**Background**

Owners of older cars want power steering without cutting the frame. We need a hydraulic power steering gearbox that bolts on where the manual box was and works from an engine-driven pump (8 L/min, relief valve at 100 bar). We expect to sell 3,000 a year at a middle price.

**Goals**

- At least 700 N m at the pitman shaft at 100 bar.
- At least 75° of pitman swing in no more than 4 turns.
- Full assist at 5 to 12 N m of hand torque.
- With the pump stopped, the car still steers; the input then takes 30 N m.
- No free play straight ahead; wear is taken up from outside.
- No more than 5 bar lost straight ahead, with warm oil.
- Ordinary road life; full stall load is rare.

**Constraints**

- Frame: three M12 bolts and no new holes. From the pitman axis along the rail (plus is away from the column) and up from the wide end of the arm's taper, they lie at −51.5/30, 51.5/37.5 and 47/100 mm. The rail's face is 38 mm from the pitman axis and its top edge 120 mm up. Other hole patterns will follow and must not need new main tooling.
- Room: 340 mm high, 290 mm along the rail, 40 mm outward from the pitman axis, and 65 mm back over the rail.
- Mass: 13 kg at most.
- Column: a jointed shaft arrives above the rail, parallel to it; 11/16 inch, 36 splines, pinch bolt.
- Pitman arm: 1-1/8 inch, taper 1:16, 32 splines with four masters, 7/8-14 nut.
- Hoses: M16 × 1.5 inverted flare.
- Splash and road salt.
- Maker: a machine shop that buys in castings and assembles by hand. It has no thread grinder, and its gear machines cut parallel teeth only.

The designer's answer:

**What the loads ask for**

The hardest case is parking against a kerb: 100 bar in the box and the full output torque on the frame. The second is a dead pump, when 30 N m of hand torque goes through the gear alone. The third is every straight mile, when oil must circulate freely and the wheel must have no slack.

A manual box with a separate assist cylinder on the linkage needs its own anchorage, and the frame may not be drilled. So gear, valve and cylinder share one body.

**A piston that is also the rack**

The piston carries a rack that swings a toothed sector on the pitman shaft. A worm on the steering shaft moves the same piston through recirculating balls, so the hand can always drive it.

The bore is 70 mm and the worm's sealed shank 25 mm, so both directions have the same area: π/4 × (70² − 25²) = 3,358 mm². At 10 MPa that gives 33.6 kN, and on a 25 mm pitch radius 840 N m. A 60 mm bore would give only 584 N m at that radius.

A lead of 11.2 mm gives 2π × 25 / 11.2 = 14:1. The stroke of 38 mm gives 87° in 3.4 turns.

**Getting past the frame rail**

The worm lies 52 mm from the pitman axis. On the outer side, its 43 mm flange would reach 95 mm out, against 40 allowed. It therefore lies on the rail's side, above the rail. The lowest flange lug is 130 mm above the arm's seat, 10 mm clear of the rail's top edge. A long neck carries the pitman shaft down past the rail's face.

**Holding it to the frame**

Cast ears would be the plain answer, but each new hole pattern would then need a new foundry pattern. A 12 mm S355 plate is laser cut instead and welded to the neck, so only the plate's outline changes.

The price is a weld between steel and ductile iron, which needs preheat, nickel-iron filler and slow cooling. The 840 N m acts across a neck 48 mm wide: 840 / 0.048 = 17.5 kN on one side. A plate cut straight from hole to hole would leave the bead on the column side about 41 mm of neck, and about 90 MPa. The plate therefore rises on that side, and the shorter bead meets the neck over 72 mm. With a throat of about 4.8 mm at the neck's wide step, it sees 17,500 / (72 × 4.8) = 51 MPa. The neck's flanks run straight back to the plate, so the pull enters the wall along its own line.

**A valve that feels the hand**

A sliding spool moved by a floating worm is one option. With 1 mm of float each way, the wheel would turn 1/11.2 × 360 = 32° each way before the gear followed with the pump off. I choose a rotary valve: a slotted rotor on the input shaft inside a slotted sleeve on the worm, joined by a torsion bar.

The bar's 5.5 mm waist gives 1.6 N m per degree. After 6°, at 9.6 N m, two dogs on the rotor meet the worm and drive it directly. The bar then sees 16 × 9,600 / (π × 5.5³) = 294 MPa, so it is tempered 42CrMo4.

At rest the slots overlap by 2° on both sides and oil passes freely. Short flats beside the rotor's slots keep a small opening until 5°, so that pressure rises gradually. I estimate 100 bar at 4.6°, or 7.4 N m, still to be tested.

**Taking out the play**

The sector's teeth thicken upward and the rack leans 6° to match. Lowering the shaft by 1 mm takes up about 0.1 mm. A slotted screw in the cover sets this from outside and a lock nut holds it; 4 mm of downward travel remains for wear. The outer teeth are slightly thinner, so the mesh is tightest straight ahead.

The ball screw has 31 balls of 6 mm, chosen from grades 0.002 mm apart. The worm's thrust bearing is preloaded by a ring nut.

**Making 3,000 a year**

- Housing and valve housing are sand-cast ductile iron. They need draft, blended corners and 2 mm of stock in the housing's cored bores. The 7 mm cylinder wall sees 10 × 35 / 7 = 50 MPa.
- The top cover is gravity die-cast A356, heat-treated to T6.
- Sector shaft and rack piston are forged; worm, input shaft and sleeve are turned. All are 16MnCr5, case-hardened and ground. Ball tracks are lapped, since there is no thread grinder. The tapered sector teeth are milled with a dividing head, as the gear machines cannot cut them.
- The ball guide and its clamp are formed from strip.
- Balls, needle bearings, bush, seals, rings, pins and bolts are bought, so their seats follow standard sizes.

**Keeping 100 bar inside**

O-rings seal the cover, valve spigot and gallery. The output seal sees full pressure and has a steel backing ring and circlip behind it. The input seal sees only return pressure. Its outer wiper stands in the weather and is chloroprene.

The cover carries π/4 × 60² × 10 = 28 kN, or at most 7 kN on each of four M10 bolts. The valve housing carries 38 kN on another four.

**Order of assembly**

1. Weld the plate to the housing, finish the bores and paint. Press in bearings and seals.
2. Pin torsion bar and sleeve to the worm and add the input shaft. Fit this set into the valve housing with its thrust balls and ring nut.
3. Balance the valve on a flow bench, then drill the bar through the input shaft and pin it. This fixes the valve's centre.
4. Slide the piston onto the worm and feed in the balls. Fit the filled guide and its clamp while they can still be reached.
5. Push the piston into the cylinder and bolt up the valve housing.
6. Lower the sector shaft into the centred rack. Its teeth, 29.7 mm in radius, pass the 60 mm cover bore. Fit the cover, set the lash and test for leaks.

**Check against the brief**

- Output torque: 840 N m before friction. The 700 N m target needs 83% efficiency; to be tested.
- Swing and turns: met, 87° in 3.4 turns against 75° in 4. A cast stop face 0.8 mm proud would cost under 2°.
- Hand torque: the stops act at 9.6 N m, inside the range; the pressure curve is to be tested.
- Pump stopped: the dogs drive the worm. At 30 N m the input shaft sees about 52 MPa in its clamp groove. The balls carry 2π × 30 / 0.0112 = 17 kN; to be tested.
- Free play: met as set. Wear of the teeth is taken up from outside; wear of the ball screw and thrust bearing is not, so that need is missed in part. Will the buyer accept opening the box to renew the balls and reset the ring nut? With the pump off, the bar's 6° can be felt as springiness.
- Loss straight ahead: to be tested. Oil runs at 8.4 m/s in the 4.5 mm port passages.
- Room: met by the box as drawn. It is 308 mm high (340 allowed) and 264 mm long (290), and reaches 36 mm outward (40) and 57 mm over the rail (65). The return hose's fitting and first bend have still to be drawn within this room.
- Mass: 11.7 kg without the return hose, against 13 kg. That leaves 1.3 kg for the hose, so the verdict waits until it is drawn and weighed.
- Frame: met. The plate's three 13 mm holes lie at −51.5/30, 51.5/37.5 and 47/100 mm, and its face is 38 mm from the pitman axis.
- Column and arm: met. The input has 36 splines on 17.45 mm and a groove for the pinch bolt; the output has 32 splines and four masters on 28.6 mm, taper 1:16, and a 7/8-14 thread.
- Hoses: missed. The ports have the thread asked for, but it is the same on both, and swapped hoses would reverse the assist and could throw the wheel to full lock. The return hose must be fitted and locked on at the works, which adds its cost to each box; its length, its pump end and the way it is locked are still to be settled with the buyer.
- Other hole patterns: met by recutting the plate, where the new holes leave room for the welds.
- Splash and salt: to be tested.
- Price: not costed.
- Road life: to be tested with reversed torque.

The teeth are a known weak spot: at full stall I estimate about 2,000 MPa on their flanks, and more near the root, which they bear for a limited number of times; this is still to be tested. Before that, the stress near the root and the number of stalls it allows must be worked out. If they are too few for the road life, the sector needs a larger pitch radius, with a smaller bore to match. The weld toes have a finite life at that load too, and a crack could free the box from the frame. The shorter bead's 51 MPa comes from the torque alone. The linkage's pull on the arm adds to that, most at the bead's lower end, so its life at stall is to be worked out with that pull included, then tested through an arm. Should it fall short, the beads must be made longer or thicker before any box is sold. The drilling to the far chamber is only 3.5 mm and the sleeve's holes are 3 mm, three in parallel, which will cost some pressure in fast turns; the loss at 8 L/min has to be calculated before these sizes are fixed. The first castings should be X-rayed at the neck and the tower's rear corners.

I have yet to put the return hose into the model that follows, and it can't be released without it.

design.py (build123d, millimetres) builds the pieces and their assembly, and ends with product, the parts list, where each made piece names the folder of its shop programs. Its other words: bodies: what moves as one, the first standing still; joins: how the copies of a body hold; joints: a tree, each at 0 in the pose drawn; stops: copies that meet at the end of a range; couples: gears, screws, belts and cables; order: each copy with the way it comes from, and how far; show: about six seconds of the product at work; stands: false if it is held, hung or bolted down; mounted: what a wall, door or bench holds; flexes: a piece that bends as the hinge; part_of: the larger machine; yearly: how many are made in a year; spec: the ratings, loads, sizes and flows of such a product. Part 1 of 2:

FILE: design.py
"""Integral hydraulic power steering box: recirculating ball, 14:1, for 100 bar."""

from functools import cache
from math import acos, asin, atan, cos, degrees, hypot, pi, radians, sin, tan

from build123d import *


# Layout. The sector shaft stands on the z axis; the worm lies along x behind it.
# Pieces on the worm's axis have their own z along it (stations _X), x to the back and y up.
# Outlines are (radius, station) or (radius, station, corner radius).
CENTRES, WORM_Z = 52, 224  # shaft centres
WORM_AXIS = Plane((0, CENTRES, WORM_Z), x_dir=(0, 1, 0), z_dir=(1, 0, 0))
DRAFT = 1.5
SLOPE = tan(radians(DRAFT))

# Gear: 2 pi x 25 / 11.2 = 14:1; 70 mm bore, 840 N m at 100 bar
BORE, TRAVEL, LEAD = 70, 19, 11.2
MODULE, FULL_TEETH, PRESSURE_ANGLE = 5, 10, 25
PITCH_R, TOOTH_PITCH, TOOTH_STEP = MODULE * FULL_TEETH / 2, pi * MODULE, 360 / FULL_TEETH
TEETH_Z, LEAN = (210, 244), 6  # the teeth thicken upward: each mm that the shaft is lowered takes up 0.1 of wear, and it can go down 4
SECTOR_TIP_R, FLANK_R, HUB_R, HUB_FILLET = 29.7, 22.8, 21, 2.5
RACK_PITCH, RACK_TIP = 26.3, 30.4  # from the worm's axis; the tips don't lean, so the contact ratio is 1.17 all across
RACK_ROOT_R = 1  # the tip radius of the hob
OFF_CENTRE, TIP_RELIEF = 0.05, 0.04  # off each flank of the outer teeth, so that the mesh is tightest straight ahead; off each flank's ends
GAP_ANGLES = [s * (k * TOOTH_STEP + e * degrees(OFF_CENTRE / 2 / PITCH_R)) for s in (1, -1) for k, e in ((0.5, 1), (1.5, -1))]

# Ball circuit. Tracks and raceways are pointed arches that the balls touch at 45 degrees, without play.
BALL, BALLS, TRACK_R, ARCH_R, ARCH_END, CIRCUIT_X, CIRCUIT_TURNS = 6, 31, 12.5, 3.2, 60, 8.5, 1.5
RACE_SHIFT = (ARCH_R - BALL / 2) * cos(pi / 4)  # of each arc's centre from the ball's, along and across the axis
TRACK_SHIFT = RACE_SHIFT - 0.013  # the helix narrows the way by that much
LEG_X = CIRCUIT_TURNS * LEAD / 2 + 0.4  # each leg of the guide from the circuit's middle
LEGS = [(TRACK_R, CIRCUIT_X - LEG_X), (-TRACK_R, CIRCUIT_X + LEG_X)]
GUIDE_D, GUIDE_T, GUIDE_BEND, GUIDE_FOOT = 8, 0.8, 8, 9
TONGUE, TONGUE_EDGES, TONGUE_TURN, TONGUE_TIP, TONGUE_BEVEL = 5.2, (-1.8, 1.4), 50, 0.15, 14
GUIDE_HOLE, GUIDE_PLAY, BALL_WAY, GUIDE_FLAT = 8.3, 0.1, 6.6, 19  # the flat is on top, so the piston's back bears on its whole length
GUIDE_SPAN = hypot(TRACK_R, LEG_X)
CLAMP_T, CLAMP_W, CLAMP_END, CLAMP_BRIDGE, CLAMP_SCREW, CLAMP_SKEW, CLAMP_HOLE = 1.2, 10, 22, 9.5, 17, 20, 4.5
CLAMP_RISE, CLAMP_SCREW_L, CLAMP_TAP, CLAMP_DRILL = GUIDE_BEND + GUIDE_D / 2, 6, 6.5, 8
CLAMP_SCREWS = [(s * CLAMP_SCREW * cos(radians(CLAMP_SKEW)), CIRCUIT_X + s * CLAMP_SCREW * sin(radians(CLAMP_SKEW))) for s in (1, -1)]

# Piston
PISTON_R, PISTON_X, LAND_X, NOSE_R, PISTON_NOSE_X = BORE / 2 - 0.03, (-56, 28), (-33, 22), 19, 46
STOP_R, STOP_X = 29, 31  # the face that meets the shoulder in the cylinder
PISTON_OUTSIDE = [(PISTON_R - 1, PISTON_X[0]), (PISTON_R, PISTON_X[0] + 1), (PISTON_R, PISTON_X[1] - 1), (PISTON_R - 1, PISTON_X[1]),
                  (STOP_R, PISTON_X[1]), (STOP_R, STOP_X), (NOSE_R, STOP_X, 1), (NOSE_R, PISTON_NOSE_X - 1), (NOSE_R - 1, PISTON_NOSE_X)]
MOUTH_R, MOUTH_X, NUT_R, NUT_X, NUT_RELIEF_R, NUT_RELIEF_X = 12.6, -44, 13, (-8, 26), 16, -26
PISTON_BORE = [(MOUTH_R + 0.5, PISTON_X[0]), (MOUTH_R, PISTON_X[0] + 1), (MOUTH_R, MOUTH_X), (NUT_R, MOUTH_X + 1), (NUT_R, NUT_X[1]),
               (NUT_RELIEF_R, NUT_X[1]), (NUT_RELIEF_R, PISTON_NOSE_X)]
PISTON_SEAL_X, SEAL_GROOVE_W, PISTON_GROOVE_D, ROD_GROOVE_D, SLIDE_RING_T = -51.5, 3.2, 63, 32, 1.5

# Housing
FLANGE_X, FLANGE_R, FLANGE_BOLT, LUG_R, FLANGE_BACK_X, BARREL_R = -92, 43, 33, 9.7, -80, 42
FLANGE_BOLTS = [(a * FLANGE_BOLT, b * FLANGE_BOLT) for a in (-1, 1) for b in (-1, 1)]
BARREL = [(0, FLANGE_X), (60, FLANGE_X), (60, FLANGE_BACK_X - 0.5), (BARREL_R, FLANGE_BACK_X + 1, 3), (BARREL_R, 51, 5), (29, 58.5, 8), (28, 75, 7), (0, 76.5)]
TOP_Z, TOWER_R, TOWER_HALF, TOWER_BACK, TOWER_Z, SHOULDER_Z, LUG_Z = 270, 36, 41.5, 56, 196.5, (237, 242), 246
COVER_BOLT_X, COVER_BOLT_Y, COVER_LUG_R = 31, 23, 10.5
COVER_BOLTS = [(a * COVER_BOLT_X, b * COVER_BOLT_Y) for a in (-1, 1) for b in (-1, 1)]
BOLT_D, BOLT_L, BOLT_HOLE, BOLT_TAP, BOLT_DRILL, BOLT_CORE, WASHER_T = 10, 25, 11, 15.2, 17.6, 8.5, 2.2
NECK_Z, NECK_R, WAIST_R, COLLAR_R, COLLAR_Z, PAD_Z = 65, 27.25, 24, 29.25, 165, (72, 160)
NECK_SIDE = [(NECK_R, 88, 4), (WAIST_R, 94.5, 4), (WAIST_R, 119.5, 4), (26.5, 124.5, 4), (26.5, COLLAR_Z + 8)]
NECK = [(NECK_R, NECK_Z, 1.5), *NECK_SIDE]
WEB_Y, WEB = (20, 29), [(-47, 170.5, 2), (-33, 170.5, 8), (-22, 161), (22, 161), (33, 170.5, 8), (45.5, 170.5, 2), (48, 175.5, 1), (45.5, 181, 5), (46.5, 210), (-47, 210)]
SCALLOP, SCALLOP_R = (-39, -10, 158), 15.5  # in the neck's left side; it runs out to the front
DATUM_D, SPOT_D, DATUMS = 15, 11, [(-63, 16, 191.5, CENTRES), (64, 22, 241.5, CENTRES), (17, -27, 96, 0)]  # x, face y, z, foot y
SPOT_DEPTH = SPOT_D / 2 / tan(radians(118 / 2))
DATE_PAD = (-68.5, 8.5, WORM_Z, 20)
GALLERY_D, GALLERY, GALLERY_END, RIB_R = 5, (-39, 15), (-39, 23.5, -24), 8  # from the flange to the sector chamber
GALLERY_SEAT_D, SMALL_SEAT_DEPTH = 8.5, 1.2  # O-ring recess
BORE_END_X, CHAMBER_R, CHAMBER_Z, COVER_BORE, DOME_R, DOME_X = PISTON_X[1] + TRAVEL + 1, 31, (204, 250), 60, 22.5, 68.5
STOCK = 2  # what boring takes from the cored holes
PRESS, SEAL_PRESS = 0.05, 0.2  # interference of metal and of rubber-covered seats
JOURNAL, NEEDLE_D, NEEDLE_W, NEEDLE_Z = 32, 39, 20, (84, 180)  # drawn cup HK3220
OUT_SEAL_D, OUT_SEAL_W, OUT_SEAL_Z, OUT_DUST_W, BACKING_T = 42, 7, 74.5, 4, 2
OUT_CLIP_D, OUT_CLIP_W, OUT_CLIP_Z = 44.5, 1.85, OUT_SEAL_Z - BACKING_T  # DIN 472 groove

# Mounting plate; its holes clear M12 (ISO 273 fine) or 7/16 inch frame bolts
PLATE_Y, PLATE_T, PLATE_EDGE, PLATE_HOLE, PLATE_STEP = 26, 12, 13, 13, 10
PLATE_HOLES = [(-51.5, 80), (51.5, 87.5), (47, 150)]
PLATE_RISE = (-32, 134)  # carries the plate up behind the left weld
WELD_LEG, RIPPLE, RIPPLE_H = 10, 4, 0.6
# fillets in the corners of pad and plate: lower end, ripples
LEFT_WELD, RIGHT_WELD = (Pos(-WAIST_R, PLATE_Y, 69) * Rot(0, 0, 180), 19), (Pos(WAIST_R, PLATE_Y, 77) * Rot(0, 0, -90), 18)

# Sector shaft. Output: 1-1/8 inch taper serration, 1:16, 32 teeth and 4 master gaps; nut 7/8-14 UNF
OUT_D, OUT_TAPER, OUT_PLACES, OUT_Z, OUT_RUNOUT_Z = 28.6, 1 / 16, 36, (23, 50), 46.5
SERRATION_DEPTH, SERRATION_R, SERRATION_ANGLE, RUNOUT_ANGLE, MASTERS = 0.8, 0.5, 90, 10, 4
PITMAN_D, PITMAN_PITCH, PITMAN_RELIEF_D, PITMAN_RELIEF_W, PITMAN_AF, PITMAN_H = 22.225, 25.4 / 14, 19.6, 3.5, 33.3, 12.3
SHAFT_Z, JOURNAL_Z = (1, 274), 60
OUT_SMALL_R = (OUT_D - OUT_TAPER * (OUT_Z[1] - OUT_Z[0])) / 2
OUT_LINE = [(OUT_SMALL_R + OUT_TAPER / 2 * (z - OUT_Z[0]) - SERRATION_DEPTH + SERRATION_R, z) for z in (OUT_Z[0] - 1, OUT_RUNOUT_Z)]
OUT_LINE.append((OUT_LINE[1][0] + 6 * tan(radians(RUNOUT_ANGLE)), OUT_RUNOUT_Z + 6))
SHAFT_LOWER = [(PITMAN_D / 2 - 1.3, SHAFT_Z[0]), (PITMAN_D / 2, SHAFT_Z[0] + 1.3), (PITMAN_D / 2, OUT_Z[0]), (OUT_SMALL_R, OUT_Z[0]),
               (OUT_D / 2, OUT_Z[1]), (OUT_D / 2, JOURNAL_Z - 3), (JOURNAL / 2, JOURNAL_Z), (JOURNAL / 2, TEETH_Z[0], HUB_FILLET), (HUB_R, TEETH_Z[0])]
SHAFT_UPPER = [(HUB_R, TEETH_Z[1]), (JOURNAL / 2, TEETH_Z[1], HUB_FILLET), (JOURNAL / 2, SHAFT_Z[1] - 2), (JOURNAL / 2 - 0.8, SHAFT_Z[1])]
LASH_D, LASH_HEAD_D, LASH_HEAD_H, LASH_Z, LASH_NECK_D, LASH_THREAD_Z, SLOT_W, SLOT_DEPTH = 10, 15, 4, (261, 308), 8, 276, 2, 2.5
RETAINER_D, RETAINER_Z, RETAINER_BORE, KEY_HOLE, KEY_R, KEY_DEPTH = 20, LASH_Z[0] + LASH_HEAD_H + 0.05, 10.2, 2.5, 7.2, 4  # M20 x 1.5
FINE_PITCH, RELIEF_W, RELIEF, HEAD_FILLET = 1.5, 2.5, 0.4, 0.5

# Top cover, from its joint face
COVER_T, COVER_LUG_T, COVER_BOSS_H, COVER_SPIGOT, COVER_GROOVE_Z, CORD, CORD_GROOVE_W, CORD_GROOVE = 9, 10, 20.5, 13, -7, 2.5, 3.4, 2
COVER_BOSS = [(0, COVER_T - 1), (25, COVER_T - 1), (13, 15.5, 2), (11, COVER_BOSS_H, 1.5), (0, COVER_BOSS_H)]
BUSH_D, BUSH_W, COVER_ROOF, SPIGOT_PLAY = 36, 20, 8, 0.03

# Valve housing
NOSE_X, VALVE_LUG_X, SPIGOT_X, SPIGOT_GROOVE_X = -154, -103, PISTON_X[0] - TRAVEL, -86
VALVE_BODY = [(0, NOSE_X), (22, NOSE_X, 1.5), (22.8, -136, 3), (25.3, -133, 4), (26, -115, 1.5), (29.5, -113, 2), (30.5, -104, 5),
              (39, -99, 3), (60, -98), (60, FLANGE_X), (0, FLANGE_X)]
IN_JOURNAL, IN_SEAL_D, IN_SEAL_W, IN_SEAL_X, IN_CLIP_D, IN_CLIP_W, IN_DUST_W = 20, 30, 5, -149.5, 31.4, 1.3, 4
IN_NEEDLE_D, IN_NEEDLE_W, IN_NEEDLE_X, VALVE_D, VALVE_X = 26, 10, -144, 36, (-134, -107)
RACE_D, RACE_BORE, RACE_W, THRUST_X, THRUST_R, THRUST_BALLS = 47, 38.5, 5, -88, 18, 18
RACE_GAP, RACE_PLAY = 0.6, 0.01  # the races stand apart, so the ring nut preloads the balls; a set screw locks it
SET_SCREW_D, SET_SCREW_L, SET_SCREW_X = 5, 8, -79.5
RING_NUT_D, RING_NUT_BORE, RING_NUT_X, SPANNER_HOLE, SPANNER_HOLES, SPANNER_R = 50, 30, (THRUST_X + RACE_W, SPIGOT_X - 0.5), 5, 4, 19.5  # M50 x 1.5
VALVE_BORE = [(IN_SEAL_D / 2 + 0.5, NOSE_X), (IN_SEAL_D / 2, NOSE_X + 1), (IN_SEAL_D / 2, IN_SEAL_X + IN_SEAL_W), (IN_NEEDLE_D / 2, IN_SEAL_X + IN_SEAL_W),
              (IN_NEEDLE_D / 2, VALVE_X[0]), (VALVE_D / 2, VALVE_X[0]), (VALVE_D / 2, VALVE_X[1]), (20, VALVE_X[1] + 4), (20, THRUST_X - RACE_W),
              (RACE_D / 2, THRUST_X - RACE_W), (RACE_D / 2, RING_NUT_X[0]), (RING_NUT_D / 2, RING_NUT_X[0]), (RING_NUT_D / 2, SPIGOT_X)]
PORT_TOP, PORT_R, PORTS = 55, 12.5, [(-9, -104.5), (9, -122)]  # pressure, return: M16 x 1.5 inverted flare
PORT_D, PORT_TAP, PORT_CORE, PORT_DEPTH, SEAT_D, SEAT_DEPTH, SEAT_BORE, WELL_D, WELL_DEPTH = 16, 12, 14.5, 15, 10, 19, 5, 7, 23
PASSAGE_D, PASSAGE_LEAN, PASSAGE_START, PASSAGE_L = 4.5, 18, 3.7, 44  # drilled aslant through each port's mouth

# Rotary valve: six slots each in rotor and sleeve, open at centre by the underlap
ROTOR_D, ROTOR_PLAY, SLOTS, UNDERLAP, VALVE_TRAVEL = 22, 0.015, 6, 2, 6
SLOT_X, RETURN_X, ROTOR_CUTTER, SLEEVE_CUTTER, OIL_HOLE = (-123.8, -103.8), -132, 10, 8, 3
SLOT_HALF = ROTOR_D / 2 * sin(radians(180 / SLOTS / 2 + UNDERLAP / 2))
ROTOR_SLOT_R, SLEEVE_SLOT_R = (((ROTOR_D / 2) ** 2 - SLOT_HALF ** 2) ** 0.5 + s * ((d / 2) ** 2 - SLOT_HALF ** 2) ** 0.5 for s, d in ((1, ROTOR_CUTTER), (-1, SLEEVE_CUTTER)))
# Past the underlap the oil is metered over a short flat across each rotor slot: at 8 L/min, 5 bar at 2 degrees, 16 at 3.5, 100 at 4.6.
# The flats are milled in one clamping with the slots, in place of edge grinding
METERING_X, METERING_SHUT = (-116.5, -111.5), 5
METERING_R = ROTOR_D / 2 * cos(radians(180 / SLOTS / 2 - UNDERLAP / 2 + METERING_SHUT))
SLEEVE_D, SLEEVE_X, CUP_X, STUB_D, STUB_FIT = VALVE_D - 0.1, (-129.5, THRUST_X - RACE_W), -101.5, 27, 0.015  # a light fit, which leaves the bore true
RING_X, RING_GROOVE_D, RING_GROOVE_W, RING_T = (-127, -118, -109), 31, 2.2, 1.3
FAR_X, SUPPLY_X, NEAR_X, OIL_GROOVE_D, OIL_GROOVE_W = -122.5, -113.5, -105, 32, 4
OIL_GROOVE_X = (FAR_X, SUPPLY_X, NEAR_X + 0.5)
SLEEVE_HOLES = [(x, first + 120 * k) for x, first in ((SUPPLY_X, 0), (FAR_X, 30), (NEAR_X, -30)) for k in range(3)]
FAR_PASSAGE_D, FAR_PASSAGE_END = 3.5, (-17.9, 1.5, FAR_X)
DOG_W, DOG_X, DOG_SLOT_X = 6, -97, -96.5
DOG_SLOT_W = ROTOR_D * sin(asin(DOG_W / ROTOR_D) + radians(VALVE_TRAVEL))
PIN_D, PIN_HOLE, DRIVE_PIN_X, DRIVE_PIN_L, DRIVE_HOLE_R, WORM_PIN_X, WORM_PIN_L = 4, 3.98, -97, 10, 7, -78.5, 24

# Input shaft: 11/16 inch steering serration, 36 teeth, 90 degree gaps
TIP_X, IN_D, IN_TEETH, IN_ROOT_D, IN_ROOT_R, SPLINE_END_X = -187, 17.45, 36, 16.3, 0.2, -161
IN_LINE = [(IN_ROOT_D / 2 + IN_ROOT_R + rise, x) for rise, x in ((0, TIP_X - 1), (0, SPLINE_END_X), (0.7, SPLINE_END_X + 6))]
CLAMP_GROOVE_X, CLAMP_GROOVE_D, CLAMP_GROOVE_R, IN_PIN_X, IN_PIN_L, IN_PIN_ANGLE, ROTOR_X = -174, 15, 6, -182.5, 14, 70, -133
INPUT = [(IN_D / 2 - 1, TIP_X), (IN_D / 2, TIP_X + 1), (IN_D / 2, -150.5),  # plain under the dust seal's lip
         (IN_JOURNAL / 2, -147.5), (IN_JOURNAL / 2, ROTOR_X - 0.5), ((ROTOR_D - ROTOR_PLAY) / 2, ROTOR_X), ((ROTOR_D - ROTOR_PLAY) / 2, DOG_X)]

# Torsion bar, 1.6 N m a degree, and worm
BAR_BORE, BAR_D, BAR_WAIST, BAR_END_X, BAR_SEAL_X, BAR_GROOVE_D = 9, 8.97, 5.5, -72, -171, 6.5
BAR_CLEAR_D, BAR_CLEAR_X = 10, -140  # lets the O-ring pass the drain hole
BAR_GROOVE_R = 0.75  # the O-ring's groove carries the bar's torque, so its corners are round
BAR = [(BAR_D / 2 - 0.5, TIP_X), (BAR_D / 2, TIP_X + 0.5), (BAR_D / 2, -167), (BAR_WAIST / 2, -161, 10), (BAR_WAIST / 2, -91, 10), (BAR_D / 2, -85),
       (BAR_D / 2, BAR_END_X - 0.5), (BAR_D / 2 - 0.5, BAR_END_X)]
SHANK_D, WORM_D, WORM_X, WORM_RELIEF_D, WORM_RELIEF_X, COLLAR_D = 25, 24, (-101, 40), 18.6, (-28.5, -22), 33.5
WORM_HEAD = [((STUB_D + STUB_FIT) / 2 - 0.4, WORM_X[0]), ((STUB_D + STUB_FIT) / 2, WORM_X[0] + 1), ((STUB_D + STUB_FIT) / 2, SLEEVE_X[1]),
             (COLLAR_D / 2, SLEEVE_X[1]), (COLLAR_D / 2, THRUST_X + 4)]
WORM_TAIL = [(SHANK_D / 2, THRUST_X + 4, 0.8), (SHANK_D / 2, WORM_RELIEF_X[0] - 1.2), (WORM_D / 2, WORM_RELIEF_X[0]), (WORM_D / 2, WORM_X[1] - 1), (WORM_D / 2 - 1, WORM_X[1])]


def outline(points):
    """A polygon; a third number rounds that corner."""
    with BuildSketch() as sketch:
        Polygon(*[p[:2] for p in points], align=None)
        for p in points:
            if len(p) > 2:
                fillet(sketch.vertices().sort_by_distance(p[:2])[0], p[2])
    return sketch.sketch


def turned(points, at=Plane.XY, mode=Mode.ADD):
    """Revolves an outline; ends that are off the axis are joined to it."""
    points = [(0, points[0][1])] * (points[0][0] > 0) + list(points) + [(0, points[-1][1])] * (points[-1][0] > 0)
    revolve(at.location * (Plane.XZ * outline(points)), Axis(at.origin, at.z_dir), mode=mode)


def ring(d0, d1, z0, z1, mode=Mode.ADD):
    revolve(Plane.XZ * outline([(d0 / 2, z0), (d1 / 2, z0), (d1 / 2, z1), (d0 / 2, z1)]), Axis.Z, mode=mode)


def groove(d0, d1, middle, width):
    ring(d0, d1, middle - width / 2, middle + width / 2, Mode.SUBTRACT)


def hole(at, along, *steps):
    """A hole of one or more (diameter, depth) steps, at a point or at each of a list."""
    points = at if isinstance(at, list) else [at]
    add([Solid.make_cylinder(d / 2, depth, Plane(p, z_dir=along)) for p in points for d, depth in steps], mode=Mode.SUBTRACT)


def radial(r, angle, z):
    """A point at that radius, and the way from it to the axis."""
    return (r * cos(radians(angle)), r * sin(radians(angle)), z), (-cos(radians(angle)), -sin(radians(angle)), 0)


def facing(y):
    return Plane.XZ.offset(-y)


def arch(r, shift, side):
    """A groove's section for balls that run at radius r; it opens outward (side 1) or inward (-1), and its shoulders fall away straight."""
    spot = lambda angle, beyond=0: (r + side * (shift - ARCH_R * cos(angle) + beyond * sin(angle)), ARCH_R * sin(angle) + beyond * cos(angle) - shift)
    shoulder = radians(ARCH_END)
    with BuildSketch(Plane.XZ) as section:
        with BuildLine():
            ThreePointArc(spot(asin(shift / ARCH_R)), spot(pi / 4), spot(shoulder))
            Polyline(spot(shoulder), spot(shoulder, 2))
            mirror(about=Plane.XZ)
            x, z = spot(shoulder, 2)
            Line((x, z), (x, -z))
        make_face()
    return section.sketch.face()


def ball_track(side, turns):
    # turned to 0.01 and lapped after hardening, in place of thread grinding
    one = Solid.sweep(arch(TRACK_R, TRACK_SHIFT, side), Edge.make_helix(LEAD, LEAD, TRACK_R), is_frenet=True)
    return [Pos(0, 0, CIRCUIT_X + k * LEAD) * one for k in turns]

def tower_plan(r, half, flank, back):
    """Round in front, with flat flanks that run out to the sides, and draft from there to the back."""
    s, c = sin(radians(flank)), cos(radians(flank))
    corner = (half - r * s) * s / c - r * c
    side = [(r * s, -r * c), (half, corner)][:1 + (half > r)] + [(half + SLOPE * (back - corner), back)]
    with BuildSketch() as plan:
        with BuildLine():
            ThreePointArc((-r * s, -r * c), (0, -r), side[0])
            Polyline(*side, *[(-x, y) for x, y in side[::-1]])
        make_face()
        fillet(plan.vertices().filter_by(lambda v: abs(v.X) > r), 6)
    return plan.sketch


def storey(plan, z0, z1, lean, edge):
    """A plan raised from z0 to z1; its underside leans for draft and has a round edge."""
    with BuildPart() as block:
        extrude(Plane.XY.offset(z1) * plan, z0 - z1 - 20, dir=(0, 0, 1))
        split(bisect_by=Plane((0, 0, z0)).rotated((-lean, 0, 0)))
        fillet(block.faces().sort_by(Axis.Z)[0].edges(), edge)
    return block.part


def boss(x, y, z, foot, d):
    turned([(0, 0), (d / 2, 0, 1.2), (d / 2 + SLOPE * (foot - y), foot - y)], Plane((x, y, z), x_dir=(1, 0, 0), z_dir=(0, 1, 0)))

@cache
def flange_plan():
    """The joint between housing and valve housing: four lugs, and a bulge for the gallery."""
    near, far = FLANGE_BOLT - LUG_R, FLANGE_BOLT + LUG_R
    with BuildSketch() as plan:
        Circle(FLANGE_R)
        for s in (1, -1):
            add(outline([(-far, s * near, LUG_R - 0.2), (far, s * near, LUG_R - 0.2), (far, s * far, LUG_R - 0.2), (0, s * (far + SLOPE * far), 60), (-far, s * far, LUG_R - 0.2)][::s]))
        with Locations(GALLERY):
            Circle(RIB_R + 0.5)
    return plan.sketch


def rib_section(x):
    """The gallery's rib where it crosses x, with its feet blended into the barrel."""
    up = GALLERY[1] + (GALLERY_END[1] - GALLERY[1]) * (x - FLANGE_X) / (GALLERY_END[2] - FLANGE_X)
    front = GALLERY[0] - RIB_R
    foot = lambda y, *corner: (-(BARREL_R ** 2 - y ** 2) ** 0.5 + 0.2, y, *corner)
    return WORM_AXIS.offset(x) * outline([(0, 0), foot(up - RIB_R - 7), foot(up - RIB_R - 2, 5), (front, up - RIB_R + 3, RIB_R - 1),
                                          (front, up + RIB_R - 0.5, RIB_R - 0.5), foot(up + RIB_R, 5), foot(up + RIB_R + 4)])


def pad():
    """The neck's flanks run straight back to the plate, so that the welds' pull enters its wall at a tangent."""
    side = [(NECK_R, PAD_Z[0], 3), *NECK_SIDE]
    return extrude(facing(0) * outline(side + [(-x, *rest) for x, *rest in side[::-1]]), PLATE_Y, dir=(0, 1, 0), mode=Mode.PRIVATE)


@cache
def housing_body():
    """The casting's outside. It is drawn along y and parts on the worm's axis."""
    with BuildPart() as barrel:
        turned(BARREL, WORM_AXIS)
        extrude(WORM_AXIS.offset(FLANGE_X) * flange_plan(), 180, dir=(1, 0, 0), mode=Mode.INTERSECT)
        fillet(barrel.edges(Select.NEW).filter_by(lambda e: e.bounding_box().min.X > FLANGE_X + 5), 2)
    with BuildSketch() as lugs:
        Circle(TOWER_R - 0.5)
        inner, outer, front, r = COVER_BOLT_X - COVER_LUG_R, TOWER_HALF - 0.4, -COVER_BOLT_Y - COVER_LUG_R, COVER_LUG_R - 0.4
        add(outline([(-outer, front, r), (-inner, front, r), (-inner, -10), (inner, -10), (inner, front, r), (outer, front, r), (outer + 0.6, -8), (-outer - 0.6, -8)]))
        fillet(lugs.vertices().filter_by(lambda v: abs(v.X) < COVER_BOLT_X and v.Y < -COVER_BOLT_Y and abs(hypot(v.X, v.Y) - TOWER_R + 0.5) < 0.01), 6)
    low, high = tower_plan(TOWER_R, TOWER_HALF - 1.5, 48, TOWER_BACK), tower_plan(TOWER_R, TOWER_HALF, 38, TOWER_BACK)
    with BuildPart() as body:
        # sector tower and the collar under it
        add(storey(low, TOWER_Z, SHOULDER_Z[0], 4, 3))
        loft([Plane.XY.offset(SHOULDER_Z[0]) * low, Plane.XY.offset(SHOULDER_Z[1]) * high], ruled=True)
        extrude(Plane.XY.offset(SHOULDER_Z[1]) * high, TOP_Z - SHOULDER_Z[1], dir=(0, 0, 1))
        add(storey(tower_plan(COLLAR_R, COLLAR_R, 90 - DRAFT, WEB_Y[1] + 3), COLLAR_Z, CHAMBER_Z[0], DRAFT, 3))
        fillet(body.edges(Select.NEW), 3)
        # cylinder, gallery rib and cover lugs
        add(barrel.part)
        fillet(body.edges(Select.NEW), 4)
        loft([rib_section(FLANGE_BACK_X - 4), rib_section(-TOWER_HALF + 4)], ruled=True)
        add(storey(lugs.sketch, LUG_Z, TOP_Z, 20, 2.5))
        # bosses
        for x, y, z, foot in DATUMS[:2]:
            boss(x, y, z, foot, DATUM_D)
        fillet(body.edges(Select.NEW), 2)
        boss(*DATE_PAD, 17)
        # neck, the pad for the plate, the web, and the gusset behind the ports
        turned(NECK)
        turned([(0, -SCALLOP_R), (SCALLOP_R, -SCALLOP_R, SCALLOP_R - 1), (SCALLOP_R + SLOPE * 40, 40 - SCALLOP_R)], Plane(SCALLOP, z_dir=(0, -1, 0)), Mode.SUBTRACT)
        boss(*DATUMS[2], DATUM_D)
        add(pad())
        extrude(facing(WEB_Y[1]) * outline(WEB), WEB_Y[1] - WEB_Y[0], dir=(0, -1, 0), taper=DRAFT)
        loft([WORM_AXIS.offset(x) * outline([(-w, 36), (w, 36), (w, top - 3, 3), (0, top, 20), (-w, top - 3, 3)]) for x, w, top in ((FLANGE_X, 14, PORT_TOP - 1), (FLANGE_X + 7, 12, 43))], ruled=True)
    return body.part


@cache
def housing_room():
    # what the core leaves open
    with BuildPart() as room:
        turned([(BORE / 2 - STOCK, FLANGE_X), (BORE / 2 - STOCK, STOP_X + TRAVEL, 2), (DOME_R, STOP_X + TRAVEL, 2.5), (DOME_R - 1, DOME_X, 4), (0, DOME_X + 1)], WORM_AXIS)
        turned([(NEEDLE_D / 2 - STOCK, NECK_Z), (NEEDLE_D / 2 - STOCK, CHAMBER_Z[0] - 1), (CHAMBER_R, CHAMBER_Z[0], 3), (CHAMBER_R, CHAMBER_Z[1] - 3, 3),
                (COVER_BORE / 2 - STOCK, CHAMBER_Z[1] + 1), (COVER_BORE / 2 - STOCK, TOP_Z)])
    return room.part


def gallery():
    """The drilling from the flange to the sector chamber: its mouth, and the way to its end."""
    mouth = WORM_AXIS.from_local_coords((*GALLERY, FLANGE_X))
    return mouth, WORM_AXIS.from_local_coords(GALLERY_END) - mouth


def make_housing():
    with BuildPart() as housing:
        add(housing_body())
        add(housing_room(), mode=Mode.SUBTRACT)
        # cylinder, and the cover's bore, which runs on to the floor to clear the teeth; each has a lead-in for its seal
        turned([(BORE / 2 + 0.8, FLANGE_X), (BORE / 2, FLANGE_X + 1.4), (BORE / 2, BORE_END_X)], WORM_AXIS, Mode.SUBTRACT)
        turned([(COVER_BORE / 2, CHAMBER_Z[0]), (COVER_BORE / 2, TOP_Z - 1.4), (COVER_BORE / 2 + 0.8, TOP_Z)], mode=Mode.SUBTRACT)
        # bearing seats in line, seal seat and circlip groove
        hole((0, 0, NECK_Z), (0, 0, 1), (NEEDLE_D, CHAMBER_Z[0] + 2 - NECK_Z))
        turned([(OUT_SEAL_D / 2 + 0.8, NECK_Z), (OUT_SEAL_D / 2, NECK_Z + 1.4), (OUT_SEAL_D / 2, OUT_SEAL_Z + OUT_SEAL_W)], mode=Mode.SUBTRACT)
        ring(NEEDLE_D, OUT_CLIP_D, OUT_CLIP_Z - OUT_CLIP_W, OUT_CLIP_Z, Mode.SUBTRACT)
        # seat for the plate
        extrude(facing(PLATE_Y) * outline([(-30, NECK_Z - 1), (30, NECK_Z - 1), (30, PAD_Z[1]), (-30, PAD_Z[1])]), 5, dir=(0, 1, 0), mode=Mode.SUBTRACT)
        hole([(x, y, TOP_Z) for x, y in COVER_BOLTS], (0, 0, -1), (BOLT_D, BOLT_TAP), (BOLT_CORE, BOLT_DRILL))
        hole([WORM_AXIS.from_local_coords((*p, FLANGE_X)) for p in FLANGE_BOLTS], (1, 0, 0), (BOLT_D, BOLT_TAP), (BOLT_CORE, BOLT_DRILL))
        mouth, way = gallery()
        hole(mouth, (1, 0, 0), (GALLERY_SEAT_D, SMALL_SEAT_DEPTH))
        hole(mouth, way, (GALLERY_D, way.length))
        add([Solid.make_cone(SPOT_D / 2, 0, SPOT_DEPTH, Plane(p[:3], z_dir=(0, 1, 0))) for p in DATUMS], mode=Mode.SUBTRACT)
    return housing.part


def plate_outline():
    left, low, high = PLATE_HOLES
    with BuildSketch() as plan:
        Polygon(left, (-PLATE_STEP, left[1]), (PLATE_STEP, low[1]), low, high, PLATE_RISE, align=None)
        offset(amount=PLATE_EDGE)
    return plan.sketch


def make_mounting_plate():
    with BuildPart() as plate:
        with BuildSketch():
            add(plate_outline())
            with Locations(*PLATE_HOLES):
                Circle(PLATE_HOLE / 2, mode=Mode.SUBTRACT)
        extrude(amount=PLATE_T)
    return plate.part


def weld_bead(place, ripples):
    """Filler metal as it lies in a fillet, along the pad's stepped flank."""
    face = [(WELD_LEG - RIPPLE_H * (k % 2), (k + 1) * RIPPLE / 2) for k in range(2 * ripples - 1)]
    with BuildPart() as bead:
        revolve(Plane.XZ * outline([(0, 0), (WELD_LEG - 3, 0), *face, (WELD_LEG - 3, ripples * RIPPLE), (0, ripples * RIPPLE)]), Axis.Z, 90)
        add(place.inverse() * pad(), mode=Mode.SUBTRACT)
    return bead.part


def port_tower(across, x, top=PORT_TOP):
    """Round toward the nose, with draft from there back to the flange."""
    wide = PORT_R + SLOPE * (FLANGE_X - x + PORT_R)
    plan = outline([(across - PORT_R, x - PORT_R, PORT_R - 0.4), (across + PORT_R, x - PORT_R, PORT_R - 0.4), (across + wide, FLANGE_X), (across - wide, FLANGE_X)])
    return extrude(facing(0) * plan, top, dir=(0, 1, 0), mode=Mode.PRIVATE)


def far_passage():
    """The drilling from the flange to the sleeve's groove for the far chamber."""
    mouth = Vector(*GALLERY, FLANGE_X)
    return mouth, Vector(FAR_PASSAGE_END) - mouth


def port_passages():
    return [(Vector(across, PORT_TOP, x + PASSAGE_START), Vector(0, -cos(radians(PASSAGE_LEAN)), -sin(radians(PASSAGE_LEAN)))) for across, x in PORTS]


@cache
def valve_body():
    """The casting's outside. It is drawn along its axis and parts at the flange."""
    mouth, way = far_passage()
    with BuildPart() as body:
        turned(VALVE_BODY)
        extrude(Plane.XY.offset(FLANGE_X) * flange_plan(), FLANGE_X - NOSE_X, dir=(0, 0, -1), taper=DRAFT, mode=Mode.INTERSECT)
        for place in FLANGE_BOLTS:
            turned([(0, VALVE_LUG_X), (LUG_R - 0.6, VALVE_LUG_X, 0.5), (LUG_R - 0.3, FLANGE_X)], Plane(place))
        # the rib over the far passage slants down to the body
        tip = mouth + way * 1.15
        loft([Plane.XY.offset(p.Z) * Pos(p.X, p.Y) * Rot(0, 0, -20) * outline([(-r, -r, r - 0.2), (long, -r), (long, r), (-r, r, r - 0.2)])
              for p, r, long in ((mouth + way * 0.1, RIB_R - 0.5, 25), (tip, RIB_R - 2, 4))], ruled=True)
        for port in PORTS:
            add(port_tower(*port))
    return body.part


def make_valve_housing():
    with BuildPart() as housing:
        add(valve_body())
        turned([(BORE / 2 - SPIGOT_PLAY, FLANGE_X), (BORE / 2 - SPIGOT_PLAY, SPIGOT_X - 1), (BORE / 2 - 1, SPIGOT_X)])
        groove(BORE - 2 * CORD_GROOVE, BORE, SPIGOT_GROOVE_X, CORD_GROOVE_W)
        turned(VALVE_BORE, mode=Mode.SUBTRACT)
        ring(IN_NEEDLE_D, IN_CLIP_D, IN_SEAL_X - IN_CLIP_W, IN_SEAL_X, Mode.SUBTRACT)
        ring(VALVE_D, RING_NUT_D + RELIEF, RING_NUT_X[0] - RELIEF_W, RING_NUT_X[0], Mode.SUBTRACT)
        hole(*radial(BORE / 2, 0, SET_SCREW_X), (SET_SCREW_D, (BORE - RING_NUT_D) / 2 + 1))
        hole([(*p, FLANGE_X) for p in FLANGE_BOLTS], (0, 0, -1), (BOLT_HOLE, FLANGE_X - VALVE_LUG_X))
        hole([(side, PORT_TOP, x) for side, x in PORTS], (0, -1, 0), (PORT_D, PORT_TAP), (PORT_CORE, PORT_DEPTH), (SEAT_D, SEAT_DEPTH), (WELL_D, WELL_DEPTH))
        for mouth, way in port_passages():
            hole(mouth, way, (PASSAGE_D, PASSAGE_L))
        mouth, way = far_passage()
        hole(mouth - way * 0.1, way, (FAR_PASSAGE_D, way.length * 1.2))
    return housing.part


def cover_body(lug_top=COVER_LUG_T, boss_outline=COVER_BOSS):
    with BuildPart() as body:
        with BuildSketch() as plan:
            Circle(TOWER_R)
            Rectangle(2 * TOWER_HALF - 5, 2 * COVER_BOLT_Y)
            with Locations(*COVER_BOLTS):
                Circle(COVER_LUG_R)
            fillet(plan.vertices().filter_by(lambda v: abs(v.X) < TOWER_HALF - 1), 8)
        extrude(amount=COVER_T, taper=2)
        fillet(body.faces().sort_by(Axis.Z)[-1].edges(), 1)
        turned(boss_outline)
        for place in COVER_BOLTS:
            turned([(COVER_LUG_R - 0.5, COVER_T - 2), (COVER_LUG_R - 0.8, lug_top)], Plane(place))
    return body.part


def make_top_cover():
    r = COVER_BORE / 2 - SPIGOT_PLAY
    with BuildPart() as cover:
        add(cover_body())
        turned([(r - 1, -COVER_SPIGOT), (r, -COVER_SPIGOT + 1), (r, 0)])
        groove(COVER_BORE - 2 * CORD_GROOVE, COVER_BORE, COVER_GROOVE_Z, CORD_GROOVE_W)
        hole((0, 0, -COVER_SPIGOT), (0, 0, 1), (BUSH_D, COVER_SPIGOT + COVER_ROOF))
        hole((0, 0, COVER_BOSS_H), (0, 0, -1), (LASH_D, COVER_BOSS_H))
        hole(COVER_BOLTS, (0, 0, 1), (BOLT_HOLE, COVER_LUG_T))
    return cover.part


def tooth_gap(z):
    """The gap between two teeth, about +y: involutes that roll on the leaning rack, and a full round root."""
    lean = radians(LEAN)
    alpha = atan(tan(radians(PRESSURE_ANGLE)) * cos(lean))
    shift = CENTRES - PITCH_R - RACK_PITCH / cos(lean) + (z - WORM_Z) * tan(lean)
    width, middle, flank = TOOTH_PITCH / 2 - 2 * shift * tan(alpha) + OFF_CENTRE, (FLANK_R + SECTOR_TIP_R) / 2, []
    for k in range(9):
        r = FLANK_R + (k / 8) ** 1.5 * (SECTOR_TIP_R + 0.3 - FLANK_R)
        roll, relief = acos(PITCH_R * cos(alpha) / r), TIP_RELIEF * ((r - middle) / (middle - FLANK_R)) ** 4
        half = (width / 2 + relief) / PITCH_R - tan(alpha) + alpha + tan(roll) - roll
        flank.append((r * sin(half), r * cos(half)))
    (x, y), other = flank[0], [(-x, y) for x, y in flank]
    with BuildSketch() as gap:
        with BuildLine():
            Spline(*flank)
            Polyline(flank[-1], (0, 2 * PITCH_R), other[-1])
            Spline(*other)
            ThreePointArc(other[0], (0, y - x), flank[0])
        make_face()
    return Plane.XY.offset(z) * gap.sketch


def serration(line, root, spread=0):
    """One gap about +x, along a line of (radius, station) through the middle of its round root; a master gap spreads over two of them."""
    def section(r, z):
        a, b, high = radians(spread / 2), radians(spread / 2 + SERRATION_ANGLE / 2), 3 * root + 0.2
        x = r * cos(a) - root
        y = r * sin(a) + root * tan(pi / 4 - b / 2)
        return Plane.XY.offset(z) * outline([(x, -y, root - 0.01), (x + high, -y - high * tan(b)), (x + high, y + high * tan(b)), (x, y, root - 0.01)])
    return Solid.make_loft([section(*p).wire() for p in line], ruled=True)

def make_sector_shaft():
    step = 360 / OUT_PLACES
    plain, master = serration(OUT_LINE, SERRATION_R), serration(OUT_LINE, SERRATION_R, step)
    gap = loft([tooth_gap(z) for z in (TEETH_Z[0] - 1, sum(TEETH_Z) / 2, TEETH_Z[1] + 1)])
    with BuildPart() as shaft:
        # a fan for the three teeth, then the shaft with its hub
        fan = Plane.YZ * outline([(0, TEETH_Z[0]), (SECTOR_TIP_R, TEETH_Z[0]), (SECTOR_TIP_R, TEETH_Z[1]), (0, TEETH_Z[1])])
        revolve(Rot(0, 0, -1.5 * TOOTH_STEP) * fan, Axis.Z, 3 * TOOTH_STEP)
        turned(SHAFT_LOWER + SHAFT_UPPER)
        ring(PITMAN_RELIEF_D, OUT_D, OUT_Z[0] - PITMAN_RELIEF_W, OUT_Z[0], Mode.SUBTRACT)
        add([Rot(0, 0, angle) * gap for angle in GAP_ANGLES], mode=Mode.SUBTRACT)
        add([Rot(0, 0, 90 * q + k * step) * plain for q in range(MASTERS) for k in range(-3, 4)], mode=Mode.SUBTRACT)
        add([Rot(0, 0, 90 * q + 45) * master for q in range(MASTERS)], mode=Mode.SUBTRACT)
        # pocket for the lash screw's head and its retainer
        hole((0, 0, SHAFT_Z[1]), (0, 0, -1), (LASH_HEAD_D + 0.5, SHAFT_Z[1] - LASH_Z[0]), (RETAINER_D, SHAFT_Z[1] - RETAINER_Z))
        ring(LASH_HEAD_D, RETAINER_D + RELIEF, RETAINER_Z, RETAINER_Z + RELIEF_W, Mode.SUBTRACT)
    return shaft.part


def make_lash_screw():
    r, head, top = LASH_D / 2, LASH_Z[0] + LASH_HEAD_H, LASH_Z[1]
    with BuildPart() as screw:
        turned([(LASH_HEAD_D / 2, LASH_Z[0]), (LASH_HEAD_D / 2, head), (r, head, HEAD_FILLET), (r, top - 1), (r - 1, top)])
        ring(LASH_NECK_D, LASH_D, LASH_THREAD_Z - RELIEF_W, LASH_THREAD_Z, Mode.SUBTRACT)
        with Locations((0, 0, top)):
            Box(SLOT_W, 2 * LASH_D, 2 * SLOT_DEPTH, mode=Mode.SUBTRACT)
    return screw.part

def threaded_ring(d, bore, z0, z1):
    turned([(d / 2 - 1, z0), (d / 2, z0 + 1), (d / 2, z1 - 1), (d / 2 - 1, z1)])
    hole((0, 0, z0), (0, 0, 1), (bore, z1 - z0))


def make_retainer():
    with BuildPart() as retainer:
        threaded_ring(RETAINER_D, RETAINER_BORE, RETAINER_Z, SHAFT_Z[1])
        chamfer(retainer.edges().group_by(Axis.Z)[0].sort_by(SortBy.RADIUS)[0], HEAD_FILLET)
        with Locations((KEY_R, 0, SHAFT_Z[1]), (-KEY_R, 0, SHAFT_Z[1])):
            Hole(KEY_HOLE / 2, KEY_DEPTH)
    return retainer.part


def make_ring_nut():
    with BuildPart() as nut:
        threaded_ring(RING_NUT_D, RING_NUT_BORE, *RING_NUT_X)
        with Locations((0, 0, RING_NUT_X[1])), PolarLocations(SPANNER_R, SPANNER_HOLES):  # also the oil's way to the near chamber
            Hole(SPANNER_HOLE / 2)
    return nut.part


def make_thrust_race():
    """Its z = 0 is the plane of the balls."""
    r = (RACE_D - RACE_PLAY) / 2
    with BuildPart() as race:
        turned([(r, RACE_GAP / 2), (r, RACE_W - 0.5), (r - 0.5, RACE_W)])
        hole((0, 0, 0), (0, 0, 1), (RACE_BORE, RACE_W))
        with Locations((0, 0, -RACE_SHIFT)):
            Torus(THRUST_R - RACE_SHIFT, ARCH_R, mode=Mode.SUBTRACT)
    return race.part


def make_rack_piston():
    """The guide's flat looks along its x, and the rack along its y."""
    root, length = RACK_PITCH - 1.25 * MODULE, PISTON_NOSE_X - LAND_X[0]
    half = lambda y: TOOTH_PITCH / 4 + (y - RACK_PITCH) * tan(radians(PRESSURE_ANGLE))
    with BuildPart() as piston:
        turned(PISTON_OUTSIDE)
        turned(PISTON_BORE, mode=Mode.SUBTRACT)
        groove(PISTON_GROOVE_D, BORE, PISTON_SEAL_X, SEAL_GROOVE_W)
        groove(WORM_D, ROD_GROOVE_D, PISTON_SEAL_X, SEAL_GROOVE_W)
        ring(WORM_D, 2 * NUT_RELIEF_R, NUT_RELIEF_X, NUT_X[0], Mode.SUBTRACT)
        for turn in ball_track(-1, range(-2, 2)):
            add(turn, mode=Mode.SUBTRACT)
        # the rack on its flat
        with Locations(Rot(0, 0, LEAN) * Pos(0, RACK_TIP, LAND_X[0])):
            Box(BORE, BORE, length, align=(Align.CENTER, Align.MIN, Align.MIN), mode=Mode.SUBTRACT)
        with BuildSketch(Plane.YZ):
            with GridLocations(0, TOOTH_PITCH, 1, 3):
                add(outline([(root, half(root), RACK_ROOT_R), (root, -half(root), RACK_ROOT_R), (RACK_TIP + 3, -half(RACK_TIP + 3)), (RACK_TIP + 3, half(RACK_TIP + 3))]))
        extrude(amount=BORE, both=True, mode=Mode.SUBTRACT)
        # the ball guide's flat and holes
        with Locations((GUIDE_FLAT, 0, LAND_X[0])):
            Box(BORE, BORE, LAND_X[1] - LAND_X[0], align=(Align.MIN, Align.CENTER, Align.MIN), mode=Mode.SUBTRACT)
        for y, z in LEGS:
            hole((GUIDE_FLAT, y, z), (-1, 0, 0), (GUIDE_HOLE, GUIDE_FLAT - GUIDE_FOOT + GUIDE_PLAY), (BALL_WAY, GUIDE_FLAT))
        for y, z in CLAMP_SCREWS:
            hole((GUIDE_FLAT, y, z), (-1, 0, 0), (4, CLAMP_TAP), (3.3, CLAMP_DRILL))
    return piston.part


def guide_line(foot=GUIDE_FOOT):
    top = GUIDE_FLAT + GUIDE_BEND
    with BuildLine() as line:
        FilletPolyline((-GUIDE_SPAN, foot), (-GUIDE_SPAN, top), (GUIDE_SPAN, top), (GUIDE_SPAN, foot), radius=GUIDE_BEND)
    return line.wire()


def tongue_bevel():
    """The ground face on the back of the guide's tongue; its z looks to the worm."""
    return Pos(GUIDE_SPAN, GUIDE_FOOT - TONGUE) * Rot(0, -TONGUE_TURN, 0) * Pos(0, 0, GUIDE_D / 2 - GUIDE_T + TONGUE_TIP) * Rot(TONGUE_BEVEL, 0, 0)


def make_ball_guide():
    """Half of the return tube. Its tongue dips into the worm's track and lifts the balls out."""
    r = GUIDE_D / 2
    with BuildPart() as guide:
        with BuildSketch(facing(GUIDE_FOOT)):
            with Locations((-GUIDE_SPAN, 0)):
                Circle(r)
                Circle(r - GUIDE_T, mode=Mode.SUBTRACT)
            split(bisect_by=Plane.XZ.offset(-GUIDE_PLAY), keep=Keep.BOTTOM)
        sweep(path=guide_line())
        with BuildSketch(facing(GUIDE_FOOT)):
            with Locations((GUIDE_SPAN, 0)):
                Circle(r)
                Circle(r - GUIDE_T, mode=Mode.SUBTRACT)
                with Locations(TONGUE_EDGES):
                    Rectangle(r, r, align=(Align.MAX, Align.MIN), mode=Mode.INTERSECT)
        extrude(amount=TONGUE)
        # its back is bevelled, so that the tip lies close to the track's floor and gets under the balls
        with Locations(tongue_bevel()):
            Box(GUIDE_D, 2 * TONGUE, 1, align=(Align.CENTER, Align.CENTER, Align.MIN), mode=Mode.SUBTRACT)
    return guide.part


def make_guide_clamp():
    t, inner, outer = CLAMP_T, CLAMP_T, 2 * CLAMP_T
    under = [(CLAMP_END, 0), (CLAMP_BRIDGE, 0, outer), (CLAMP_BRIDGE, CLAMP_RISE, inner)]
    over = [(CLAMP_BRIDGE + t, CLAMP_RISE + t, outer), (CLAMP_BRIDGE + t, t, inner), (CLAMP_END, t)]
    other = lambda points: [(-p[0], *p[1:]) for p in points[::-1]]
    with BuildPart() as clamp:
        extrude(Plane.XZ * outline(under + other(under) + other(over) + over), CLAMP_W / 2, both=True)
        with Locations((CLAMP_SCREW, 0), (-CLAMP_SCREW, 0)):
            Hole(CLAMP_HOLE / 2)
    return clamp.part


def make_worm():
    with BuildPart() as worm:
        turned(WORM_HEAD + WORM_TAIL)
        ring(WORM_RELIEF_D, SHANK_D + 1, *WORM_RELIEF_X, Mode.SUBTRACT)
        revolve(Pos(0, 0, THRUST_X) * arch(THRUST_R, RACE_SHIFT, 1), Axis.Z, mode=Mode.SUBTRACT)
        for turn in ball_track(1, range(-3, 4)):
            add(turn, mode=Mode.SUBTRACT)
        hole((0, 0, WORM_X[0]), (0, 0, 1), (BAR_BORE, BAR_END_X + 1 - WORM_X[0]))
        with Locations((0, 0, WORM_X[0])):  # the rotor's dogs stop against this slot
            Box(COLLAR_D, DOG_SLOT_W, 2 * (DOG_SLOT_X - WORM_X[0]), mode=Mode.SUBTRACT)
        hole(*radial(COLLAR_D, 90, WORM_PIN_X), (PIN_D, 2 * COLLAR_D))
        for angle in (90, 270):
            hole(*radial(COLLAR_D, angle, DRIVE_PIN_X), (PIN_D, COLLAR_D - DRIVE_HOLE_R))
    return worm.part


def make_valve_sleeve():
    r = SLEEVE_D / 2
    with BuildPart() as sleeve:
        turned([(r - 0.3, SLEEVE_X[0]), (r, SLEEVE_X[0] + 0.3), (r, SLEEVE_X[1] - 0.3), (r - 0.3, SLEEVE_X[1])])
        hole((0, 0, SLEEVE_X[1]), (0, 0, -1), (STUB_D, SLEEVE_X[1] - CUP_X), (ROTOR_D, SLEEVE_X[1] - SLEEVE_X[0]))
        for x in RING_X:
            groove(RING_GROOVE_D, VALVE_D, x, RING_GROOVE_W)
        for x in OIL_GROOVE_X:
            groove(OIL_GROOVE_D, VALVE_D, x, OIL_GROOVE_W)
        with BuildSketch(Plane.XY.offset(SLOT_X[0])):
            with PolarLocations(SLEEVE_SLOT_R, SLOTS, 180 / SLOTS):
                Circle(SLEEVE_CUTTER / 2)
        extrude(amount=SLOT_X[1] - SLOT_X[0], mode=Mode.SUBTRACT)
        for x, angle in SLEEVE_HOLES:
            hole(*radial(VALVE_D / 2, angle, x), (OIL_HOLE, 9))
        hole(*radial(VALVE_D, 90, DRIVE_PIN_X), (PIN_D, 2 * VALVE_D))
    return sleeve.part


def make_input_shaft():
    gap = serration(IN_LINE, IN_ROOT_R)
    with BuildPart() as shaft:
        turned(INPUT)
        with Locations((0, 0, CLAMP_GROOVE_X)):
            Torus(CLAMP_GROOVE_D / 2 + CLAMP_GROOVE_R, CLAMP_GROOVE_R, mode=Mode.SUBTRACT)
        add([Rot(0, 0, 360 * (k + 0.5) / IN_TEETH) * gap for k in range(IN_TEETH)], mode=Mode.SUBTRACT)
        turned([(BAR_BORE / 2, TIP_X), (BAR_BORE / 2, BAR_CLEAR_X - 0.3), (BAR_CLEAR_D / 2, BAR_CLEAR_X), (BAR_CLEAR_D / 2, DOG_X)], mode=Mode.SUBTRACT)
        # three supply slots, and three return slots that run out past the sleeve's end
        for first, start in ((0, SLOT_X[0]), (360 / SLOTS, RETURN_X)):
            with BuildSketch(Plane.XY.offset(start)):
                with PolarLocations(ROTOR_SLOT_R, SLOTS // 2, first):
                    Circle(ROTOR_CUTTER / 2)
            extrude(amount=SLOT_X[1] - start, mode=Mode.SUBTRACT)
        with Locations((0, 0, METERING_X[0])), PolarLocations(METERING_R, SLOTS):
            Box(1, ROTOR_D, METERING_X[1] - METERING_X[0], align=(Align.MIN, Align.CENTER, Align.MIN), mode=Mode.SUBTRACT)
        with Locations((0, (DOG_W + ROTOR_D) / 2, DOG_X), (0, -(DOG_W + ROTOR_D) / 2, DOG_X)):
            Box(2 * ROTOR_D, ROTOR_D, 2 * (DOG_X - CUP_X), mode=Mode.SUBTRACT)
        hole(*radial(ROTOR_D, 180, RETURN_X + OIL_HOLE), (OIL_HOLE, ROTOR_D))  # drains the bore
        hole(*radial(IN_D, IN_PIN_ANGLE, IN_PIN_X), (PIN_HOLE, 2 * IN_D))
    return shaft.part


def make_torsion_bar():
    with BuildPart() as bar:
        turned(BAR)
        groove(BAR_GROOVE_D, BAR_BORE, BAR_SEAL_X, RING_GROOVE_W)
        fillet(bar.edges().filter_by(GeomType.CIRCLE).filter_by(lambda e: abs(e.radius - BAR_GROOVE_D / 2) < 0.01), BAR_GROOVE_R)
        for angle, x in ((IN_PIN_ANGLE, IN_PIN_X), (90, WORM_PIN_X)):
            hole(*radial(BAR_D, angle, x), (PIN_HOLE, 2 * BAR_D))
    return bar.part


FLARE_SEAT = [(SEAT_D / 2 - 0.3, 0), ((SEAT_D + PRESS) / 2, 0.6), ((SEAT_D + PRESS) / 2, 5), (3, 7)]  # 45 degree cone


def make_flare_seat():
    with BuildPart() as seat:
        turned(FLARE_SEAT)
        Hole(SEAT_BORE / 2)
    return seat.part


def tube(bore, d, width):
    with BuildPart() as part:
        ring(bore, d, 0, width)
    return part.part


def o_ring(bore, cord):
    return Torus((bore + cord) / 2, cord / 2)


def pin(length):
    with BuildPart() as part:
        turned([(PIN_D / 2 - 0.4, 0), (PIN_D / 2, 0.4), (PIN_D / 2, length - 0.4), (PIN_D / 2 - 0.4, length)])
    return part.part


def spring_pin(length):
    # 4.4 across when free; drawn as fitted
    return split_ring(2.4, PIN_D + 0.09, length, 0.4)


def hexagon(af, z, height):
    """A hexagon with chamfered corners, to be added to a bolt or nut."""
    with BuildPart() as part:
        with BuildSketch(Plane.XY.offset(z)):
            RegularPolygon(af / 2, 6, major_radius=False)
        extrude(amount=height)
        turned([(af / 2, z), (0.6 * af, z + 0.075 * af), (0.6 * af, z + height - 0.075 * af), (af / 2, z + height)], mode=Mode.INTERSECT)
    return part.part


def make_bolt():
    with BuildPart() as bolt:
        add(hexagon(16, 0, 6.4))
        turned([(BOLT_D / 2 - 0.6, -BOLT_L), (BOLT_D / 2, 0.6 - BOLT_L), (BOLT_D / 2, 0)])
    return bolt.part


def make_clamp_screw():
    with BuildPart() as screw:
        turned([(1.55, -CLAMP_SCREW_L), (2, 0.5 - CLAMP_SCREW_L), (2, 0), (3.5, 0), (3.5, 3.6), (3.15, 4)])
        with BuildSketch(Plane.XY.offset(4)):
            RegularPolygon(1.5, 6, major_radius=False)
        extrude(amount=-2.2, mode=Mode.SUBTRACT)
    return screw.part


def make_set_screw():
    r = SET_SCREW_D / 2
    with BuildPart() as screw:
        turned([(r - 0.75, -SET_SCREW_L), (r, 0.75 - SET_SCREW_L), (r, 0)])
        with BuildSketch():
            RegularPolygon(1.25, 6, major_radius=False)
        extrude(amount=-3, mode=Mode.SUBTRACT)
    return screw.part


def make_lock_nut():
    with BuildPart() as nut:
        add(hexagon(16, 1, 9))
        turned([(10.8, 0), (10.8, 1.5), (7.5, 3.5)])
        Hole(LASH_D / 2)
    return nut.part
